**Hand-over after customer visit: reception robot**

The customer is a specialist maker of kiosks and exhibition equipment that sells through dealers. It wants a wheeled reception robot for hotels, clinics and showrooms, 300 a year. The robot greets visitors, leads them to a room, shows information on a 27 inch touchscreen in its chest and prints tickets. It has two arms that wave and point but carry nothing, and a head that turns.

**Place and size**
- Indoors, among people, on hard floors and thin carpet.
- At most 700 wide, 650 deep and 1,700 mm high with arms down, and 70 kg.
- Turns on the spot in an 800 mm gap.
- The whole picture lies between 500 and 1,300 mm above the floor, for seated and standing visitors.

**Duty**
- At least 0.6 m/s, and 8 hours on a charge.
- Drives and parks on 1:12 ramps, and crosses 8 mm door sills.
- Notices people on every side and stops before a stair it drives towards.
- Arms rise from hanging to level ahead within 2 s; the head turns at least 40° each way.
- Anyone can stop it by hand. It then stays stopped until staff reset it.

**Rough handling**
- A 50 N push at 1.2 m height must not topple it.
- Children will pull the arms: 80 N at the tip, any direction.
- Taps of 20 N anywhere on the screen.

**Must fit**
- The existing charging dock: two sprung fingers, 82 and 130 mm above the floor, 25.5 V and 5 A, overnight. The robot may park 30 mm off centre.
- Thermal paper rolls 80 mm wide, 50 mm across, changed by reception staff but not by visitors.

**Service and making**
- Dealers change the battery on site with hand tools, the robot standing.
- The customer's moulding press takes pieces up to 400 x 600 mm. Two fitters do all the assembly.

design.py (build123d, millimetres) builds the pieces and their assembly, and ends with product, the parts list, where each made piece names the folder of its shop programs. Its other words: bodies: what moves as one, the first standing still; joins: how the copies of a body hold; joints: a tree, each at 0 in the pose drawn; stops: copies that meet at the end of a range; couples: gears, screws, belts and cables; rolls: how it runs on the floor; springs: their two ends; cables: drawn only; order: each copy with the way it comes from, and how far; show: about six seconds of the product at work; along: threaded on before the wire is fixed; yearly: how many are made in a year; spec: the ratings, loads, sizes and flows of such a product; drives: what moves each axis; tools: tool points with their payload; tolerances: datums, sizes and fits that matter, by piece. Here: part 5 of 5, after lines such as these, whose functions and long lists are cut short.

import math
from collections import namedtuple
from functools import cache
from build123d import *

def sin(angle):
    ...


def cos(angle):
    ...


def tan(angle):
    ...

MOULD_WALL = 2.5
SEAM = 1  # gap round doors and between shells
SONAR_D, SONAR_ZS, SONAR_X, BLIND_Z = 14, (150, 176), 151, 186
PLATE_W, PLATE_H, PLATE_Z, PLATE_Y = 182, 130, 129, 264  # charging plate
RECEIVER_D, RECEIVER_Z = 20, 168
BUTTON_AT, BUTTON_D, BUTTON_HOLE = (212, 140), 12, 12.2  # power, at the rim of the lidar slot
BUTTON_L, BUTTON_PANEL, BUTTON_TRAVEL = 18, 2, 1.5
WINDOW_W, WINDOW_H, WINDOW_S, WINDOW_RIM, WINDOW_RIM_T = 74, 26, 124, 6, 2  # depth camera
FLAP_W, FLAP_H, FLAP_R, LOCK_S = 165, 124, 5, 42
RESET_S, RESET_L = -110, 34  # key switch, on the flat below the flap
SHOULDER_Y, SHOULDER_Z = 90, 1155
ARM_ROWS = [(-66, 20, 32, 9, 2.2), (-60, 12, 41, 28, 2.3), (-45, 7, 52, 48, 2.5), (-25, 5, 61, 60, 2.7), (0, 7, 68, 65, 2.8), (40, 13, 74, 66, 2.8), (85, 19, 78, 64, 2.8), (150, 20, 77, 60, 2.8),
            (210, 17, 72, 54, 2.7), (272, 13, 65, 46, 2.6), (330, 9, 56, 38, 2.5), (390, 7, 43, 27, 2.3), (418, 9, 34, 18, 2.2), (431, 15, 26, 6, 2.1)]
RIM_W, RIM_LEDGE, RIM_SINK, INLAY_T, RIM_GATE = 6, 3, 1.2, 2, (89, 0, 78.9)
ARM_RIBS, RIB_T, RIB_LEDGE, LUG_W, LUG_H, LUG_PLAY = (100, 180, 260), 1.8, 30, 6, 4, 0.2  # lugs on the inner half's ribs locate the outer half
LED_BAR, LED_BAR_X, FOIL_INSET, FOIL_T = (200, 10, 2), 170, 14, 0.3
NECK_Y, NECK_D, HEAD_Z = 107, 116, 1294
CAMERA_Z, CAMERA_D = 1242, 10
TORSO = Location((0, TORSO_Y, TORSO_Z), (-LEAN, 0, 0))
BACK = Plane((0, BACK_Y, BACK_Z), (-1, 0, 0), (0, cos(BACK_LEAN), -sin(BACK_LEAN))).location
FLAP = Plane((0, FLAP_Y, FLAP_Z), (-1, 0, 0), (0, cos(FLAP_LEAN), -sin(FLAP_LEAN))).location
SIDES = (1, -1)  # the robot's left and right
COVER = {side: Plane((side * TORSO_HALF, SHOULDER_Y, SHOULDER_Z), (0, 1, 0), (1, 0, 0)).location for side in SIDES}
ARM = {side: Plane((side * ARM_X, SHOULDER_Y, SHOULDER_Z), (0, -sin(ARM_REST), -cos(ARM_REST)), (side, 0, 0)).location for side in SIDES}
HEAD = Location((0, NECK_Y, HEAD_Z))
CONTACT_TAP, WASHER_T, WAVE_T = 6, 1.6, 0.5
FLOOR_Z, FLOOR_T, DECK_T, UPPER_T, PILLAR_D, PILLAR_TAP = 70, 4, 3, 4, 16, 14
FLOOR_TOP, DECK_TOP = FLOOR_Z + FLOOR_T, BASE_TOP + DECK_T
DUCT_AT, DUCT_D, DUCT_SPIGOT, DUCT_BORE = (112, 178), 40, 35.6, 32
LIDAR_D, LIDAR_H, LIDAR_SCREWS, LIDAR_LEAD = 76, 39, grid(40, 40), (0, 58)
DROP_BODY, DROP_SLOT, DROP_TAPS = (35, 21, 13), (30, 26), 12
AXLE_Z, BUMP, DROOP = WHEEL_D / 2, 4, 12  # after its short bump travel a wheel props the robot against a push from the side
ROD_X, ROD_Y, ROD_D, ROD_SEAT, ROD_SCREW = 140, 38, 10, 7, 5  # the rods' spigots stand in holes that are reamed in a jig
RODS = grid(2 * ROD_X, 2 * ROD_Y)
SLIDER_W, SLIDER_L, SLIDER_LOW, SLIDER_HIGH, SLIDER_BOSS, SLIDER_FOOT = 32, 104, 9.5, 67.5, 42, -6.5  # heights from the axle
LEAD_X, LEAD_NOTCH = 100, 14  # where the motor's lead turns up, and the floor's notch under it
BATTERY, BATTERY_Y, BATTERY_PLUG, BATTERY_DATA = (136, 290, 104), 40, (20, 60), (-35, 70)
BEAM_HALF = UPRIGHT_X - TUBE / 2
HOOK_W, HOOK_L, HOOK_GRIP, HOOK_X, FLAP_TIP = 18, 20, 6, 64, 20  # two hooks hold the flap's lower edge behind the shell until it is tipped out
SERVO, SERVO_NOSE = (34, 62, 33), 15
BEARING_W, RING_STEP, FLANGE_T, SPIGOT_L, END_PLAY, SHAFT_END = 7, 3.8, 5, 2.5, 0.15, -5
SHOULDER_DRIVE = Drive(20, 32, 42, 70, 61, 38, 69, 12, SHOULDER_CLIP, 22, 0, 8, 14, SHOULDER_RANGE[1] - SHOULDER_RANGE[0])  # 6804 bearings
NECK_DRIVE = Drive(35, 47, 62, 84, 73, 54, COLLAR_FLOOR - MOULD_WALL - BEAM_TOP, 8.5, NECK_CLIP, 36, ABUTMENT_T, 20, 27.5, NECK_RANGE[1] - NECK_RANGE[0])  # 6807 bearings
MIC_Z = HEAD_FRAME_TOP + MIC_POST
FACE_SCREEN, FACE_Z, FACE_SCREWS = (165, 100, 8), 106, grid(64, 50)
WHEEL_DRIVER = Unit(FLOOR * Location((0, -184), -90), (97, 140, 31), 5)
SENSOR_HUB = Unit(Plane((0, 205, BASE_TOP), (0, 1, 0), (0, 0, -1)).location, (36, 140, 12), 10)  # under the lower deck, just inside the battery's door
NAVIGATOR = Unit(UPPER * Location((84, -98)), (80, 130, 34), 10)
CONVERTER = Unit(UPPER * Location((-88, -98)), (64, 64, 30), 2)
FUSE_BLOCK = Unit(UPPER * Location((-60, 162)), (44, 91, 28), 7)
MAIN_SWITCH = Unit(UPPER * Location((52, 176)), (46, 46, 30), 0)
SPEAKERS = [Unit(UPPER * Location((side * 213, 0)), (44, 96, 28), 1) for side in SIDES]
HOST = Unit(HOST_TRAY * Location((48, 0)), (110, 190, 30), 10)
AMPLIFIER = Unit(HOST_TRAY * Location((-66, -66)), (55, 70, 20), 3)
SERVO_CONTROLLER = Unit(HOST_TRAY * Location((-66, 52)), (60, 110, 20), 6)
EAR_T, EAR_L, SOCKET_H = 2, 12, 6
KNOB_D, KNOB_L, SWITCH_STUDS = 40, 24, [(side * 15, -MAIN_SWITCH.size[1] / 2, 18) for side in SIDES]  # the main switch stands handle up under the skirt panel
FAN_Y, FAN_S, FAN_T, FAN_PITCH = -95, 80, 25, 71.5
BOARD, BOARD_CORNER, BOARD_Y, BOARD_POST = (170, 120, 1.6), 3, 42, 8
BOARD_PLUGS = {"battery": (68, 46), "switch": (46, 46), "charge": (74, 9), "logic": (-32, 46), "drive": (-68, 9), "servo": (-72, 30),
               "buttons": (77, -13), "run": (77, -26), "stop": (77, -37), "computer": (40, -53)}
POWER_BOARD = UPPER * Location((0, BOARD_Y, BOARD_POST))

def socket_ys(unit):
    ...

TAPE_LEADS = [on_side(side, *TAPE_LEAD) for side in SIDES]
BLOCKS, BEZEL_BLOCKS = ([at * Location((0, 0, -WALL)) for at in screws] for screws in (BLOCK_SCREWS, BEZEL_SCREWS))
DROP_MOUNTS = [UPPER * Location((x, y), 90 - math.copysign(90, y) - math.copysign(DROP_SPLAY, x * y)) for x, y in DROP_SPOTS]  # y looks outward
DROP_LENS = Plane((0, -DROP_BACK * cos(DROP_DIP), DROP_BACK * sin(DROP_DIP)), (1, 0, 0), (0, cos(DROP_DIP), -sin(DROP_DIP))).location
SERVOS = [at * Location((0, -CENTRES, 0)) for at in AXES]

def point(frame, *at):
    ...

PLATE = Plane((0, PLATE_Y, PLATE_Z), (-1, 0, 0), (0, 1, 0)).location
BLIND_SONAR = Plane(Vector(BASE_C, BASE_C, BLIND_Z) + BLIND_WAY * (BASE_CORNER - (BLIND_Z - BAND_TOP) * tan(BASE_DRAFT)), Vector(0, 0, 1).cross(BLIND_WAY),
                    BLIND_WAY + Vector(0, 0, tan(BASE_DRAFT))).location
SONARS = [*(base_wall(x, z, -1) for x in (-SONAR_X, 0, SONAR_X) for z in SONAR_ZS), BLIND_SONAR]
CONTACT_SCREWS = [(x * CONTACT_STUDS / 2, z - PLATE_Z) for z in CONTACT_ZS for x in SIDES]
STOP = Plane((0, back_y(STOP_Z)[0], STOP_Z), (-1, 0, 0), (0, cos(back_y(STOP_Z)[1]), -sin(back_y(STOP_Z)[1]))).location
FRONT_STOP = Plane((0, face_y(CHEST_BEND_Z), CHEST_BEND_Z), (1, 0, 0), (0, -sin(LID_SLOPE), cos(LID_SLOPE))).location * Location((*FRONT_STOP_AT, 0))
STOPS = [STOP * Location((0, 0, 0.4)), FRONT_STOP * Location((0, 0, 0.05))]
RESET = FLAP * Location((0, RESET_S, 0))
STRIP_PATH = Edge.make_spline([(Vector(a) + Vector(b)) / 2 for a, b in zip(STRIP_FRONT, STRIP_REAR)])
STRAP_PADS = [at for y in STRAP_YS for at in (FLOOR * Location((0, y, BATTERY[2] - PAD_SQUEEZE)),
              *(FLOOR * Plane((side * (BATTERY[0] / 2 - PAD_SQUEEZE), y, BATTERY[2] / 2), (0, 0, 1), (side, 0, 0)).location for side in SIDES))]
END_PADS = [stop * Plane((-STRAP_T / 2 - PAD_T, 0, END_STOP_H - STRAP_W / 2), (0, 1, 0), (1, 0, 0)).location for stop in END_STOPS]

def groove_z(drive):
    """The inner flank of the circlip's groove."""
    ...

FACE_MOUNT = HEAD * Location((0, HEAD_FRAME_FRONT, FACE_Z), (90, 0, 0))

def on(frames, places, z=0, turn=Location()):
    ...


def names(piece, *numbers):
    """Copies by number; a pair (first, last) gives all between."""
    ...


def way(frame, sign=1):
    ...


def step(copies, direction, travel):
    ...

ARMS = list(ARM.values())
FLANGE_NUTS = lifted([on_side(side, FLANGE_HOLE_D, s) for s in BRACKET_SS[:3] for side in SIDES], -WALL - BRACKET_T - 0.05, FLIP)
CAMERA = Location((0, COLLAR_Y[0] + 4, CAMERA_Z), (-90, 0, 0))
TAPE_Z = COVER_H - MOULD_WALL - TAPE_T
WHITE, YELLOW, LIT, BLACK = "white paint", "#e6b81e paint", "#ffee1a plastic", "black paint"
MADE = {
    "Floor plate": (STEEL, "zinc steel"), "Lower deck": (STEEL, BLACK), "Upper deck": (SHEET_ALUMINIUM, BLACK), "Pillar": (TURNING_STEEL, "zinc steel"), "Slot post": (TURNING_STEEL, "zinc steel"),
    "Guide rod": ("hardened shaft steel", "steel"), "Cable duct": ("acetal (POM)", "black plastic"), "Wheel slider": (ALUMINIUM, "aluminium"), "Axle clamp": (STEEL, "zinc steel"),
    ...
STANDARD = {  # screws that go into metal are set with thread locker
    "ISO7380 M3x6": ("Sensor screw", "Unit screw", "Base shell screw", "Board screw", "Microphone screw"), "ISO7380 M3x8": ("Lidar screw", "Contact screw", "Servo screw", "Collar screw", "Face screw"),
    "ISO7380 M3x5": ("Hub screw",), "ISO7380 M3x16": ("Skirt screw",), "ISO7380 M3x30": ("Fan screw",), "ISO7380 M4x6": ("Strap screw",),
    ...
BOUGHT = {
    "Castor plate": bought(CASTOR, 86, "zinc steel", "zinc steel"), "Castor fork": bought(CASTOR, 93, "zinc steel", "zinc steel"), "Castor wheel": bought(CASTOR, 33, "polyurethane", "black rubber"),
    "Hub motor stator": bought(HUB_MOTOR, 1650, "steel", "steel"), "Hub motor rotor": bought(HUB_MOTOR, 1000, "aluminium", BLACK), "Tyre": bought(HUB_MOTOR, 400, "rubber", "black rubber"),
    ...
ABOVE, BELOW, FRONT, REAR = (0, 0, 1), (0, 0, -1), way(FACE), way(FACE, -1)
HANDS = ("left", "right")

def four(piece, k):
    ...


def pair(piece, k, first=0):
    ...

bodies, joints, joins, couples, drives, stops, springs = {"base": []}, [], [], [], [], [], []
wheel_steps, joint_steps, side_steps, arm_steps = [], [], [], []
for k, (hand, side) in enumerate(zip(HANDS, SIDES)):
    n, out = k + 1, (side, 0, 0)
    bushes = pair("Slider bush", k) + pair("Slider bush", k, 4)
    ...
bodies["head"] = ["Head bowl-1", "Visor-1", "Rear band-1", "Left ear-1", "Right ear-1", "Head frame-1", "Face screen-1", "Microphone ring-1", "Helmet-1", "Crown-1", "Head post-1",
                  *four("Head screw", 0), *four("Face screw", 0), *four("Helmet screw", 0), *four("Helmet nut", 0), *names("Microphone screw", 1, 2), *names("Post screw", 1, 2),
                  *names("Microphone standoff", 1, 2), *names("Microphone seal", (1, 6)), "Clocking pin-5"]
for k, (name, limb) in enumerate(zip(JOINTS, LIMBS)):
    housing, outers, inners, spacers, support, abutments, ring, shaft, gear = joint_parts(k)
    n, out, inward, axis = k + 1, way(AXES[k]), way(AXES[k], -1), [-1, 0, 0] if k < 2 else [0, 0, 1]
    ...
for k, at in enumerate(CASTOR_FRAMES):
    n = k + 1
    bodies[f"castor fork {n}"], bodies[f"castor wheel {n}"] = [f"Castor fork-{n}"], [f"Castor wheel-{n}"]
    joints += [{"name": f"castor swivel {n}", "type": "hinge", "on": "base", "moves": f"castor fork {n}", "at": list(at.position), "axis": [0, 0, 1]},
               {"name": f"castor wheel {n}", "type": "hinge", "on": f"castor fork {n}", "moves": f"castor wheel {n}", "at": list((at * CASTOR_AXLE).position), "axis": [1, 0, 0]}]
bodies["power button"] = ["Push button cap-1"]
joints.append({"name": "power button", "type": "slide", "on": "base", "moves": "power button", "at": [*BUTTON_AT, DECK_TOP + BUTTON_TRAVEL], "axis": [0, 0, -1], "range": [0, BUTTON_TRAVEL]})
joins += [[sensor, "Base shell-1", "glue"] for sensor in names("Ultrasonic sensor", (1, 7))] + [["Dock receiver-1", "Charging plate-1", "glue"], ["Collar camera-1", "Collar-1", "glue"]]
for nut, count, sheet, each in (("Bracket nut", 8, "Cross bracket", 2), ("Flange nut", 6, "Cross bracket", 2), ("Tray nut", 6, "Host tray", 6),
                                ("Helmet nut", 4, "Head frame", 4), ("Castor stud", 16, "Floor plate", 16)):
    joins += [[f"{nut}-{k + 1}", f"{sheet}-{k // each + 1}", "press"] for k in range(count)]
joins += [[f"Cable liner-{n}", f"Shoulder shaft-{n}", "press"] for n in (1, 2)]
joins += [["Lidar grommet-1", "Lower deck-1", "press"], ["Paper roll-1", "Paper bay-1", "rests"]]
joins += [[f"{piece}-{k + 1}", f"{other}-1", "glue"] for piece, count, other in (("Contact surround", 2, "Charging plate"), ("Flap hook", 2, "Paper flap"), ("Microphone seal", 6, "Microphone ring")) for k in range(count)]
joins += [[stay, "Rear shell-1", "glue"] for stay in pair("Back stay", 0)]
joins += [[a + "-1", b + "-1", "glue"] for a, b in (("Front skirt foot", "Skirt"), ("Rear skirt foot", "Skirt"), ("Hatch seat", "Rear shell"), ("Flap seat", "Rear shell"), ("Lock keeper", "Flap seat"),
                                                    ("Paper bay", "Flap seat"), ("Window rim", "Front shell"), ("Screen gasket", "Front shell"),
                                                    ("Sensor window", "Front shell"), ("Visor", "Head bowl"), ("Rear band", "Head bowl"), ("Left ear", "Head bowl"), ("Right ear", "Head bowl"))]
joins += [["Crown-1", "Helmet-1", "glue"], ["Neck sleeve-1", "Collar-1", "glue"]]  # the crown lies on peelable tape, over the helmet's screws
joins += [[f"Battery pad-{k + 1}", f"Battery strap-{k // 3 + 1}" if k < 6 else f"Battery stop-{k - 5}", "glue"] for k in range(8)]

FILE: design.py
joins += [[f"Plate boss-{k + 1}", ("Bottom band-1", "Base shell-1")[k % 2], "glue"] for k in range(4)] + [[tab, "Bottom band-1", "glue"] for tab in names("Seam tab", (1, 3))]
for n in range(1, 7):
    door, seat = ("Service hatch-1", "Hatch seat-1") if n <= 4 else ("Paper flap-1", "Flap seat-1")
    joins += [[f"Door magnet-{n}", door, "glue"], [f"Seat magnet-{n}", seat, "glue"], [f"Door magnet-{n}", f"Seat magnet-{n}", "magnet"]]


def bracket_steps(k):
    """A cross bracket and its clinch nuts."""
    flanges = [step(f"Flange nut-{n + 1}", way(at), 12) for n, at in enumerate(FLANGE_NUTS) if n // 2 == k]
    return [{"put": [f"Cross bracket-{k + 1}"]}, step(pair("Bracket nut", k), FRONT, 10), *flanges]


def pad_steps(*numbers):
    return [step(f"Battery pad-{n + 1}", way((STRAP_PADS + END_PADS)[n], -1), 12) for n in numbers]


UP_THE_FACE = Plane(TORSO).z_dir
order = [
    {"group": "frame", "steps": [{"put": ["Frame upright-1"]}, step(names("Frame cross tube", 1, 2), (-1, 0, 0), 30), step("Frame upright-2", (-1, 0, 0), 30), step(names("Frame sole", 1, 2), BELOW, 30),
                                 step(names("Frame brace", 1, 2), (0, 1, 1), 40)]},
    {"put": ["Floor plate-1"]}, step(names("Castor stud", (1, 16)), ABOVE, 20),
    step([copy for piece in ("Castor plate", "Castor fork", "Castor wheel") for copy in four(piece, 0)], BELOW, 30), step(names("Castor nut", (1, 16)), BELOW, 80),
    step(four("Band standoff", 0), BELOW, 20), step(four("Pillar", 0) + four("Guide rod", 0), ABOVE, 20), step(four("Pillar screw", 0) + four("Rod screw", 0), BELOW, 20),
    step(four("Droop buffer", 0), ABOVE, 160), *wheel_steps, step(four("Bump buffer", 0), ABOVE, 80), step(four("Stop tube", 0), ABOVE, 80), step(four("Suspension spring", 0), ABOVE, 80),
    *({"group": f"strap {k + 1}", "steps": [{"put": [f"Battery strap-{k + 1}"]}, *pad_steps(3 * k, 3 * k + 1, 3 * k + 2)]} for k in range(2)),
    *({"group": f"stop {k + 1}", "steps": [{"put": [f"Battery stop-{k + 1}"]}, *pad_steps(6 + k)]} for k in range(2)),
    step("@strap 1", ABOVE, 160), step("@strap 2", ABOVE, 160), step("@stop 1", ABOVE, 160), step("Wheel driver-1", ABOVE, 160), step(names("Strap screw", (1, 6)) + pair("Unit screw", 0), ABOVE, 160),
    {"group": "base shell", "steps": [{"put": ["Base shell-1"]}, step(names("Plate boss", 2, 4), (0, -1, 0), 15), *(step(f"Ultrasonic sensor-{k + 1}", way(at), 25) for k, at in enumerate(SONARS))]},
    # The base's top is wired on the bench, upside down; the wheel driver's leads are fed up through the duct's hole as it is lowered
    {"group": "base top", "steps": [{"put": ["Lower deck-1"]}, step(["Lidar-1", "Lidar grommet-1", "Push button body-1", "Push button cap-1"], ABOVE, 25),
                                    step([*four("Lidar screw", 0), "Push button nut-1", "Sensor hub-1"], BELOW, 25), step(pair("Hub screw", 0), BELOW, 25),
                                    step("@base shell", BELOW, 30), step(names("Base shell screw", (1, 6)), BELOW, 140)]},
    step("@base top", ABOVE, 145), step(four("Rod screw", 1), ABOVE, 20),
    {"group": "band", "steps": [{"put": ["Bottom band-1"]}, step(names("Plate boss", 1, 3), (0, -1, 0), 15), step(names("Seam tab", (1, 3)), ABOVE, 25)]}, step("@band", BELOW, 115), step(four("Band screw", 0), BELOW, 15),
    step("Battery-1", (0, 1, 0), 380), {"put": ["@stop 2"], "path": [[0, 4, 0], [0, 0, 3], [0, 90, 0]]}, {"put": pair("Thumb screw", 0), "path": [[0, 0, 12], [0, 80, 0]]},
    {"group": "charging module", "steps": [{"put": ["Charging plate-1"]}, step([*names("Charging contact", 1, 2), "Dock receiver-1"], (0, 1, 0), 25), step(pair("Contact surround", 0), (0, 1, 0), 15),
                                           step(four("Contact washer", 0), (0, -1, 0), 20), step(four("Contact screw", 0), (0, -1, 0), 20)]},
    step("@charging module", (0, 1, 0), 30), step(four("Plate screw", 0), (0, 1, 0), 26), step([*four("Slot post", 0), "Cable duct-1"], ABOVE, 20),
    *({"group": f"drop sensor {k + 1}", "steps": [{"put": [f"Sensor bracket-{k + 1}"]}, step(f"Drop sensor-{k + 1}", -Plane(mount).x_dir, 15), step(pair("Sensor screw", 2 * k), Plane(mount).x_dir, 20)]}
      for k, mount in enumerate(DROP_MOUNTS)),
    {"group": "upper deck", "steps": [{"put": ["Upper deck-1"]}, step("Pillar-5", ABOVE, 20), step("Pillar screw-5", BELOW, 20), *(step(f"@drop sensor {n}", ABOVE, 20) for n in range(1, 5)),
                                      step(["Navigation computer-1", "Converter-1", "Fuse block-1", "Main switch-1", *pair("Speaker", 0), "Fan frame-1", "Fan rotor-1", *names("Board standoff", (1, 8))], ABOVE, 20),
                                      step("Power board-1", ABOVE, 20), step([copy for k in range(4) for copy in pair("Sensor screw", 2 * k + 1)], ABOVE, 40),
                                      step([*names("Unit screw", (3, 14)), *names("Fan screw", 1, 2), *names("Board screw", (1, 8))], ABOVE, 50)]},
    step("@upper deck", ABOVE, 20), step("@frame", ABOVE, 170), step(four("Frame bolt", 0), ABOVE, 75),
    {"group": "skirt", "steps": [{"put": ["Skirt-1"]}, step(["Front skirt foot-1", "Rear skirt foot-1"], BELOW, 40)]}, step("@skirt", UP_THE_FACE, 950), step(four("Skirt screw", 0), ABOVE, 180),
    {"group": "shoulder beam", "steps": [{"put": ["Shoulder beam-1"]}, *joint_steps, step(names("Lid standoff", 1, 2), ABOVE, 15),
                                         *(step([*pair("Cover standoff", k), f"Cable liner-{k + 1}"], (side, 0, 0), 100) for k, side in enumerate(SIDES))]},
    step(names("Bracket sleeve", (1, 8)), REAR, 30), step(four("Beam sleeve", 0), (1, 0, 0), 30),
    step("@shoulder beam", (0, 1, 0), 120), step(names("Beam bolt", 1, 2), (1, 0, 0), 50), step(names("Beam bolt", 3, 4), (-1, 0, 0), 50), step(names("Beam nut", 1, 2), (-1, 0, 0), 20), step(names("Beam nut", 3, 4), (1, 0, 0), 20),
    {"group": "printer", "steps": [*bracket_steps(3), step("Printer-1", REAR, 40), step(names("Mount screw", 7, 8), FRONT, 15)]}, step("@printer", FRONT, 120),
    {"group": "depth camera", "steps": [*bracket_steps(0), step("Depth camera-1", FRONT, 30), step(names("Mount screw", 5, 6), REAR, 15)]}, step("@depth camera", FRONT, 30),
    step(four("Bracket bolt", 0), REAR, 35),
    *({"group": f"bracket {n}", "steps": bracket_steps(n - 1)} for n in (2, 3)),
    {"group": "display", "steps": [{"put": ["Chest display-1", "Touch glass-1"]}, step("@bracket 2", REAR, 30), step("@bracket 3", REAR, 30), step(four("Mount screw", 0), REAR, 15)]}, step("@display", FRONT, 60),
    {"group": "host tray", "steps": [{"put": ["Host tray-1"]}, step(names("Tray nut", (1, 6)), FRONT, 10), step(["Host computer-1", "Amplifier-1", "Servo controller-1"], REAR, 20), step(names("Unit screw", (15, 20)), REAR, 40)]},
    step("@host tray", REAR, 40), step(four("Tray bolt", 0), REAR, 40),
    {"group": "flap", "steps": [{"put": ["Paper flap-1"]}, step(["Cam lock barrel-1", "Cam lock plug-1"], way(FLAP), 20), step(["Cam lock nut-1", *names("Door magnet", 5, 6), *pair("Flap hook", 0)], way(FLAP, -1), 20)]},
    {"group": "paper bay", "steps": [{"put": ["Paper bay-1"]}, step("Paper roll-1", Plane(FLAP).y_dir + Plane(FLAP).z_dir, 110)]},
    {"group": "back", "steps": [{"put": ["Rear shell-1"]}, step("Hatch seat-1", way(BACK, -1), 200), step(four("Seat magnet", 0), way(BACK, -1), 200), step("Flap seat-1", way(FLAP, -1), 60),
                                step([*names("Seat magnet", 5, 6), "Lock keeper-1", *pair("Back stay", 0)], way(FLAP, -1), 60),
                                {"put": ["@flap"], "turn": {"at": list(point(FLAP, 0, (SEAM - FLAP_H) / 2, 0)), "axis": list(Plane(FLAP).x_dir), "angle": FLAP_TIP},
                                 "path": [list(Plane(FLAP * Rotation(FLAP_TIP, 0, 0)).y_dir * (HOOK_GRIP + 1)), list(Plane(FLAP).z_dir * 40)]},
                                step("Cam lock cam-1", way(FLAP, -1), 60), step("@paper bay", way(FLAP, -1), 60),
                                step("Reset key switch-1", way(FLAP), 45), step("Reset key nut-1", way(FLAP, -1), 60),
                                step(["Emergency stop body-1", "Emergency stop button-1"], way(STOP), 20), step("Emergency stop nut-1", way(STOP, -1), 200), step("Emergency stop contacts-1", way(STOP, -1), 200)]},
    {"put": ["@back"], "path": [[0, 4, 18], [0, 350, 190]]}, step(pair("Stay screw", 0), ABOVE, 20),
    {"group": "chest", "steps": [{"put": ["Front shell-1"]}, step(["Sensor window-1", "Screen gasket-1", *pair("Shell block", 0), *four("Bezel block", 0)], REAR, 30), step("Window rim-1", FRONT, 10),
                                 step(["Emergency stop body-2", "Emergency stop button-2"], way(FRONT_STOP), 20), step("Emergency stop nut-2", way(FRONT_STOP, -1), 60),
                                 step("Emergency stop contacts-2", way(FRONT_STOP, -1), 60),
                                 *(step([f"Block insert-{k + 1}", *pair("Bezel insert", k)], way(at), 15) for k, at in enumerate(BLOCKS))]},
    {"put": ["@chest"], "path": [list(UP_THE_FACE * 58), [0, -28, 0], [0, 0, 40], [0, -420, 0]]}, step(names("Shell screw", 7, 8), ABOVE, 15), *side_steps,
    {"group": "collar", "steps": [{"put": ["Collar-1"]}, step("Collar camera-1", (0, -1, 0), 35)]}, step("@collar", ABOVE, 90), step(names("Collar screw", (1, 3)), ABOVE, 50), step("Neck sleeve-1", ABOVE, 50),
    {"group": "bowl", "steps": [{"put": ["Head bowl-1"]}, step("Visor-1", (0, 1, 1), 120), step("Rear band-1", (0, 1, 0), 60), step("Left ear-1", (1, 0, 0), 30), step("Right ear-1", (-1, 0, 0), 30)]},
    step("@bowl", ABOVE, 20),
    {"group": "face", "steps": [{"put": ["Head frame-1"]}, step(four("Helmet nut", 0), BELOW, 10), step("Face screen-1", (0, -1, 0), 20), step(four("Face screw", 0), (0, 1, 0), 20),
                                step("Head post-1", (0, 1, 0), 40), step("Post screw-1", ABOVE, 15), step("Post screw-2", BELOW, 15)]}, step("@face", ABOVE, 170),
    step(four("Head screw", 0), ABOVE, 200), step(pair("Microphone standoff", 0), ABOVE, 20), step("Microphone ring-1", ABOVE, 20),
    step(pair("Microphone screw", 0) + names("Microphone seal", (1, 6)), ABOVE, 30), step("Helmet-1", ABOVE, 120), step(four("Helmet screw", 0), ABOVE, 45),
    step("Crown-1", ABOVE, 30), *arm_steps, step("Skirt panel-1", ABOVE, 190), step("Panel washer-1", ABOVE, 40), step("Panel screw-1", ABOVE, 40),
    {"group": "hatch", "steps": [{"put": ["Service hatch-1"]}, step(four("Door magnet", 0), way(BACK, -1), 15)]}, step("@hatch", way(BACK), 20)]


# ---- Cables
# Each is a loom of several cores with a plug or a lug at both ends, tied to the frame; cores, plugs and ties aren't drawn
def cable(d, finish, *way):
    """Straight runs joined by bends of 3.5 diameters. A body's name in the list holds for the points after it."""
    corners, body = [], "base"
    for item in way:
        if isinstance(item, str):
            body = item
        else:
            corners.append((body, Vector(item)))
    runs = [(b - a).normalized() for (_, a), (_, b) in zip(corners, corners[1:])]
    through = [(*corners[0], runs[0])]
    for (body, at), before, after in zip(corners[1:], runs, runs[1:]):
        reach = 3.5 * d * tan(before.get_angle(after) / 2)
        through += [(body, at - before * reach, before), (body, at + after * reach, after)] if reach > 0.1 else [(body, at, after)]
    through.append((*corners[-1], runs[-1]))
    return {"d": d, "finish": f"{finish} rubber", "through": [[body, [round(v, 2) for v in at], [round(v, 4) for v in run]] for body, at, run in through]}


def socket(unit, k, rise, x=0):
    """Out of a unit's socket, square to its top."""
    return [point(unit.at, x, socket_ys(unit)[k], unit.size[2] + SOCKET_H + z) for z in (-1.5, rise)]


def plug(name, rise, x=0):
    return [point(POWER_BOARD * Location((x, 0)), *BOARD_PLUGS[name], BOARD[2] + z) for z in (0, rise)]


def duct(lane, low, high):
    """Lanes lie round the battery's lead, and are named by their angle."""
    return [(DUCT_AT[0] + 10.5 * cos(lane), DUCT_AT[1] + 10.5 * sin(lane), z) for z in (low, high)]


def run(unit, k, z, *corners, x=0):
    """Out of an upright socket to a height, and on along level runs."""
    foot = socket(unit, k, 0, x)[0]
    return [foot, *((*at, z) for at in ((foot.X, foot.Y), *corners))]


def torso(x, depth, s):
    return point(TORSO, x, depth, s)


def fan_out(unit, k, depth, lane, x=0):
    """Out of a socket on the host tray and across to a lane that runs along the torso."""
    foot = socket(unit, k, 0, x)[0]
    x, _, s = point(TORSO.inverse(), *foot)
    return [foot, torso(x, depth, s), torso(lane, depth, s)]


def down_lane(unit, k, depth, lane, x=0):
    return [*fan_out(unit, k, depth, lane, x), torso(lane, depth, 230), torso(lane, 95, 120), torso(lane, 95, 40)]


def back(way):
    return way[::-1]


# Rails. The battery gives 22.4 V, 30 A to the power board, and from there through the main switch, the isolator under the skirt panel, to all three rails.
#   Logic rail 22.4 V, fuse 7.5 A: the power button latches it on, and the navigation computer lets it go when both computers have shut down. It feeds the converter,
#     and that at 12 V, 10 A the fuse block: fan 1 A, navigation computer 2 A, host computer 2 A, amplifier 2 A, printer 3 A, display 4 A.
#   Drive rail 22.4 V, fuse 20 A, through two relays in series, with a precharge: wheel driver, and from it both hub motors with their brakes, Hall sensors and encoders.
#     The brakes close without power; their 2 x 3 N m hold the robot on a ramp of 1 in 12, which asks 4.0 N m, and slow it at 1.2 m/s2, which lifts no castor.
#   Servo rail 22.4 V, fuse 7.5 A, behind the same relays: servo controller, and from it, each on its own fuse, three bus servos with their encoders, two LED tapes and two LED bars with touch foils.
#   Stop buttons 22.4 V, fuse 0.5 A, in series: either drops the wheel driver's run signal, so that it brakes, and 0.6 s later both relays. Only the reset key arms them again.
#     Their second contacts go, in series too, to the navigation computer, which also reads the volts behind each relay and on the charging contacts.
#   5 V, 3 A from the navigation computer: four drop sensors, and the sensor hub with lidar, seven ultrasonic sensors, dock receiver and the battery's gauge. CAN to the wheel driver, Ethernet to the host.
#   5 V, 3 A from the host by USB: touch glass, depth camera, collar camera, face screen, microphone ring.
#   Charging 25.5 V, 5 A from the two contacts through a fuse and a diode to the battery's side of the main switch.
BATTERY_END, GAUGE_END = (Vector(x, BATTERY_Y + BATTERY[1] / 2 + 8, FLOOR_TOP + z) for x, z in (BATTERY_PLUG, BATTERY_DATA))
STOP_END = [[point(STOP, x, 0, z) for z in (-46.6, -66)] for x in (5, -5)]
cables = [
    cable(7, "red", BATTERY_END, BATTERY_END + (0, 46, 0), (*DUCT_AT, BATTERY_END.Z), (*DUCT_AT, 364), *back(plug("battery", 80))),
    cable(3, "grey", GAUGE_END, *back(run(SENSOR_HUB, 2, GAUGE_END.Z))),
    cable(6, "red", *plug("drive", 42), (-30, 70, 326), (100, 70, 326), *back(duct(270, 165, 326)), (DUCT_AT[0], -110, 165), *back(run(WHEEL_DRIVER, 3, 165))),
    cable(5, "red", *plug("logic", 62), *back(run(CONVERTER, 0, 346, (-45, -60)))),
    cable(5, "red", *run(CONVERTER, 1, 332, (-96, 90)), *back(run(FUSE_BLOCK, 0, 332))),
    cable(5, "red", *plug("servo", 76), *back(down_lane(SERVO_CONTROLLER, 0, 125, 112))),
    cable(3, "yellow", *plug("stop", 70), (142, -30, 380), torso(142, 95, 40), torso(142, 95, 120), torso(142, 140, 230), torso(142, 140, 560), *back(STOP_END[1])),
    cable(3, "yellow", *STOP_END[0], torso(4, 181, 534), torso(4, 155, 230), torso(60, 95, 120), torso(60, 95, 40), *back(run(NAVIGATOR, 3, 352, (60, -90)))),
    cable(4, "yellow", *[point(STOP, 0, 10, z) for z in (-46.6, -66)], *[point(STOPS[1], 0, 0, z) for z in (-66, -47)]),  # puts the two stops in series
    cable(2, "white", *plug("buttons", 86, -1.3), (148, -10, 392), torso(148, 95, 40), torso(148, 95, 120), torso(148, 140, 230), torso(148, 140, 580),
          *[point(RESET, 0, 0, z) for z in (-RESET_L - 18, -RESET_L)]),
    cable(2, "white", (*BUTTON_AT, DECK_TOP - BUTTON_L), (*BUTTON_AT, 200), *[Vector(at) + (0, -1.3, 0) for at in duct(0, 200, 308)], (126, 60, 308), *back(plug("buttons", 24, 1.3))),
    cable(2.5, "black", *run(SENSOR_HUB, 8, BLIND_Z, x=5), *[point(BLIND_SONAR, 0, 0, z) for z in (-38, -18)]),  # shares its neighbour's socket
    cable(2.5, "yellow", *plug("run", 20), (120, 40, 304), *back(duct(315, 174, 304)), (120, -110, 174), *back(run(WHEEL_DRIVER, 2, 174))),
    cable(3, "grey", *run(NAVIGATOR, 8, 338, (104, -20)), *back(duct(225, 183, 338)), (104, -100, 183), *back(run(WHEEL_DRIVER, 1, 183))),
    cable(3.5, "black", *run(NAVIGATOR, 7, 346, (96, -30), (96, 150)), *back(duct(180, 192, 346)), *back(run(SENSOR_HUB, 9, 192))),
    cable(4, "grey", *plug("computer", 50), *back(run(NAVIGATOR, 9, 334))),
    cable(2.5, "red", *run(FUSE_BLOCK, 1, 319, (-104, 136), (-104, -10)), (-60, -10, 319), (-30, -35, 290), (-30, FAN_Y + FAN_S / 2, 290)),
    cable(3, "red", *run(FUSE_BLOCK, 2, 338, (-20, 140), (20, 20)), *back(run(NAVIGATOR, 4, 338))),
    cable(4, "red", *run(FUSE_BLOCK, 3, 342, (-106, 140)), (-104, 60, 360), *back(down_lane(HOST, 0, 135, -100))),
    cable(3, "red", *run(FUSE_BLOCK, 4, 345, (-14, 160), (-14, 100)), (40, 20, 376), *back(down_lane(AMPLIFIER, 0, 125, 40))),
    cable(4, "red", *run(FUSE_BLOCK, 5, 334, (-118, 160), (-120, 60)), torso(-130, 95, 40), torso(-130, 95, 396), torso(-130, 58, 396), torso(-85, 58, 396)),
    cable(3, "red", *run(FUSE_BLOCK, 6, 324, (-128, 170), (-136, 60)), torso(-146, 95, 40), torso(-146, 95, 600), torso(-100, 95, 740), torso(-58, 95, 740)),
    cable(5, "blue", *run(NAVIGATOR, 2, 366, (16, -100)), *back(down_lane(HOST, 1, 135, 16))),
    cable(3, "black", (0, LIDAR_D / 2, DECK_TOP + 12), (*LIDAR_LEAD, DECK_TOP + 12), *back(run(SENSOR_HUB, 5, 196, LIDAR_LEAD))),
    cable(2.5, "black", (0, PLATE_Y - 20, RECEIVER_Z), (0, 226, RECEIVER_Z), (0, 226, 122), (0, 205, 122), (0, 205, 168), *back(run(SENSOR_HUB, 6, 188))),  # with a loop to lay the plate aside
    cable(5, "blue", torso(-85, 58, 458), torso(-128, 58, 458), *back(fan_out(HOST, 6, 135, -128))),
    cable(3.5, "black", *fan_out(HOST, 2, 135, -114), torso(-114, 135, 230), torso(-114, 95, 120), torso(-114, 95, 85), torso(-114, 24, 85), torso(-114, 24, WINDOW_S), torso(-45, 24, WINDOW_S)),
    cable(3, "grey", *socket(HOST, 3, 22), *back(socket(AMPLIFIER, 2, 32))),
    cable(3, "grey", *socket(HOST, 5, 22), *back(socket(SERVO_CONTROLLER, 1, 32))),
    cable(3, "grey", *fan_out(HOST, 7, 135, -112), torso(-112, 135, 640), torso(-100, 95, 760), torso(-58, 95, 760)),
    cable(2.5, "black", *fan_out(HOST, 8, 135, -74), torso(-74, 135, 790), (-74, 30, 1196), (-74, 30, 1219), (0, 68.5, 1219), (0, 68.5, 1251), (0, 50, 1251), (0, 36, CAMERA_Z), point(CAMERA, 0, 0, 22)),
    cable(4.5, "black", *socket(HOST, 9, 24, -3), torso(-56, 135, 640), (-62, NECK_Y - 4, 1110), (-62, NECK_Y - 4, 1174), (0, NECK_Y - 4, 1174),
          "head", point(HEAD, 0, -4, 0), point(HEAD, 0, -4, FACE_Z), point(FACE_MOUNT, 0, 0, -6)),
    cable(3.5, "black", *socket(HOST, 4, 52), torso(-34, 165, 500), torso(-44, 150, 640), (-62, NECK_Y + 4, 1110), (-62, NECK_Y + 4, 1174), (0, NECK_Y + 4, 1174),
          "head", point(HEAD, 0, 4, 0), point(HEAD, 0, 4, MIC_Z)),
    cable(4, "grey", *fan_out(SERVO_CONTROLLER, 4, 125, 96), torso(96, 125, 620), (96, 150, 1100), (140, 178, 1170), (140, 178, 1225), (140, NECK_Y, 1225), point(SERVOS[2], 0, SERVO_NOSE - SERVO[1] + 4, 18))]

for k, (hand, side) in enumerate(zip(HANDS, SIDES)):
    axle, screw = ROD_X - SLIDER_W / 2 + 9, on([PLATE], CONTACT_SCREWS[2 * k:2 * k + 1], -MOULD_WALL - WAVE_T - 1.7)[0].position
    stud, pad = point(MAIN_SWITCH.at, *SWITCH_STUDS[k]), COVER[side] * Location(STRIP_PATH @ 0.2)
    cables += [
        cable(6, "black", f"{hand} slider", (side * axle, 0, AXLE_Z), (side * LEAD_X, 0, AXLE_Z), "base", *back(run(WHEEL_DRIVER, 2 + 2 * side, 140, (side * LEAD_X, -120), (side * LEAD_X, 0)))),
        cable(4, "red", *plug("switch", 40, 3.6 * side), (stud.X, 118, 324), (stud.X, 118, stud.Z), stud - (0, 6, 0)),
        cable(3, ("red", "black")[k], screw, (screw.X, 244, screw.Z), (-65, 244, screw.Z), (-65, 244, screw.Z + 22), (80, 236, screw.Z + 22),  # with a loop to lay the plate aside
              *duct(45 + 45 * k, screw.Z + 22, 318 + 14 * k), (136, 172, 318 + 14 * k), (132, 51, 318 + 16 * k), *back(plug("charge", 34 + 16 * k, 2.5 * side))),
        cable(2.5, "black", *socket(SPEAKERS[k], 0, 14), (side * 124, 0, 322), *back(down_lane(AMPLIFIER, 1, 118 + 27 * k, 126 if k == 0 else -122, -4 * side))),
        cable(4, "grey", *socket(SERVO_CONTROLLER, 2 + k, 36 + 22 * k), (side * 120, SHOULDER_Y, 1005), (side * (BEAM_HALF + 18), SHOULDER_Y, 1005), point(SERVOS[k], 0, SERVO_NOSE - SERVO[1] + 4, 18)),
        cable(3, "white", *socket(SERVO_CONTROLLER, 5, 24 + 26 * k, -1.7 * side), torso(side * 84, 118 + 30 * k, 620), (side * 108, SHOULDER_Y, 1100), (side * 108, SHOULDER_Y, SHOULDER_Z), f"{hand} arm",
              *(point(ARM[side], *at) for at in ((0, 0, 0), (0, 0, RIB_LEDGE + 1), (LED_BAR_X - LED_BAR[0] / 2, 0, RIB_LEDGE + 1)))),
        cable(1.5, "white", f"{hand} arm", *(point(ARM[side], *at) for at in ((ARM_RIBS[0], 0, RIB_LEDGE + LED_BAR[2]), (ARM_RIBS[0], 0, 48), (70, 30, 48), (ARM_ROWS[5][0], 0, 48),
                                                                              (ARM_ROWS[5][0], 0, ARM_ROWS[5][2] - RIM_SINK - FOIL_T)))),
        cable(2, "white", *socket(SERVO_CONTROLLER, 5, 8 + 14 * k, -5 * side), torso(side * 130, 112 + 16 * k, 585), point(TAPE_LEADS[k], 0, 0, -30), point(TAPE_LEADS[k], 0, 0, 9),
              point(pad, 0, 0, side * 8), point(pad, 0, 0, side * TAPE_Z))]

for k, at in enumerate(SONARS[:-1]):
    column, upper = divmod(k, 2)
    *way_down, top = run(SENSOR_HUB, (0, 3, 7)[column] + upper, 192 + 7 * upper)
    turn = point(at, 0, 0, -38 + 9 * upper)
    cables.append(cable(2.5, "black", *way_down, top, (top[0], -170, top[2]), (turn.X, turn.Y, top[2]), turn, point(at, 0, 0, -18)))

for mount, k, z, corners in zip(DROP_MOUNTS, (0, 6, 1, 5), (330, 362, 354, 376), ([], [(134, -50), (142, 110)], [(40, -150)], [(0, -40), (-112, 110)])):
    tail = [point(mount * DROP_LENS, 0, 0, -DROP_BODY[2] - reach) for reach in (0, 16)]
    cables.append(cable(2.5, "black", *run(NAVIGATOR, k, z, *corners), *back(tail)))

PRESS_BANDS = {20: [0, 0.015], 35: [0, 0.018]}  # by the bearing's bore
tolerances = {**{piece: {"features": [{"at": [drive.shaft / 2, 0, z], "size": PRESS_BANDS[drive.shaft], "ra": 0.8} for z in (BEARING_W / 2, drive.length - drive.land - BEARING_W / 2)]}
                 for piece, drive in (("Shoulder shaft", SHOULDER_DRIVE), ("Neck spindle", NECK_DRIVE))},
              **{piece: {"features": [{"at": [drive.clip.groove / 2, 0, groove_z(drive) + drive.clip.slot / 2], "size": "H12"}]}
                 for piece, drive in (("Shoulder housing", SHOULDER_DRIVE), ("Neck housing", NECK_DRIVE))},
              **{piece: {"features": [{"at": [*at, DECK_T / 2], "d": ROD_SEAT, "size": "H7", "position": 0.09} for at in RODS]} for piece in ("Floor plate", "Lower deck")}}

product = {
    "name": "Wheeled reception robot with chest touchscreen",
    "yearly": 300,
    "pieces": {**{name: {"folder": name.lower().replace(" ", "_"), "material": material, "finish": finish} for name, (material, finish) in MADE.items()},
               **{name: {"bought": size} for size, pieces in STANDARD.items() for name in pieces}, **BOUGHT},
    "bodies": bodies, "joins": joins, "joints": joints, "couples": couples, "stops": stops, "springs": springs, "drives": drives, "cables": cables, "order": order, "tolerances": tolerances,
    "tools": [{"on": f"Arm outer-{k + 1}", "at": list(point(at, ARM_ROWS[-1][0], 0, ARM_ROWS[-1][2])), "payload_kg": 0} for k, at in enumerate(ARMS)],  # the arms only point and wave
    "rolls": {"along": [0, -1, 0], "wheels": [["left wheel", "Tyre-1"], ["right wheel", "Tyre-2"], *([f"castor wheel {n}", f"Castor wheel-{n}"] for n in range(1, 5))]},
    "show": [{"move": {"roll": 450, "neck": 35}, "seconds": 1.5}, {"light": True, "seconds": 0.3}, {"move": {"right shoulder": 80, "neck": -35}, "seconds": 1.5},
             {"move": {"right shoulder": -15, "left shoulder": 80, "neck": 30}, "seconds": 1.7}, {"move": {"roll": 0, "left shoulder": 0, "right shoulder": 0, "neck": 0}, "seconds": 1.5}],
    "spec": {"grams": 60000, "size": [None, 560, 1520], "volts": 22.4, "watts": 75, "run_hours": 8, "use": "indoor"},
}
product["pieces"]["Helmet"]["inside"] = BLACK
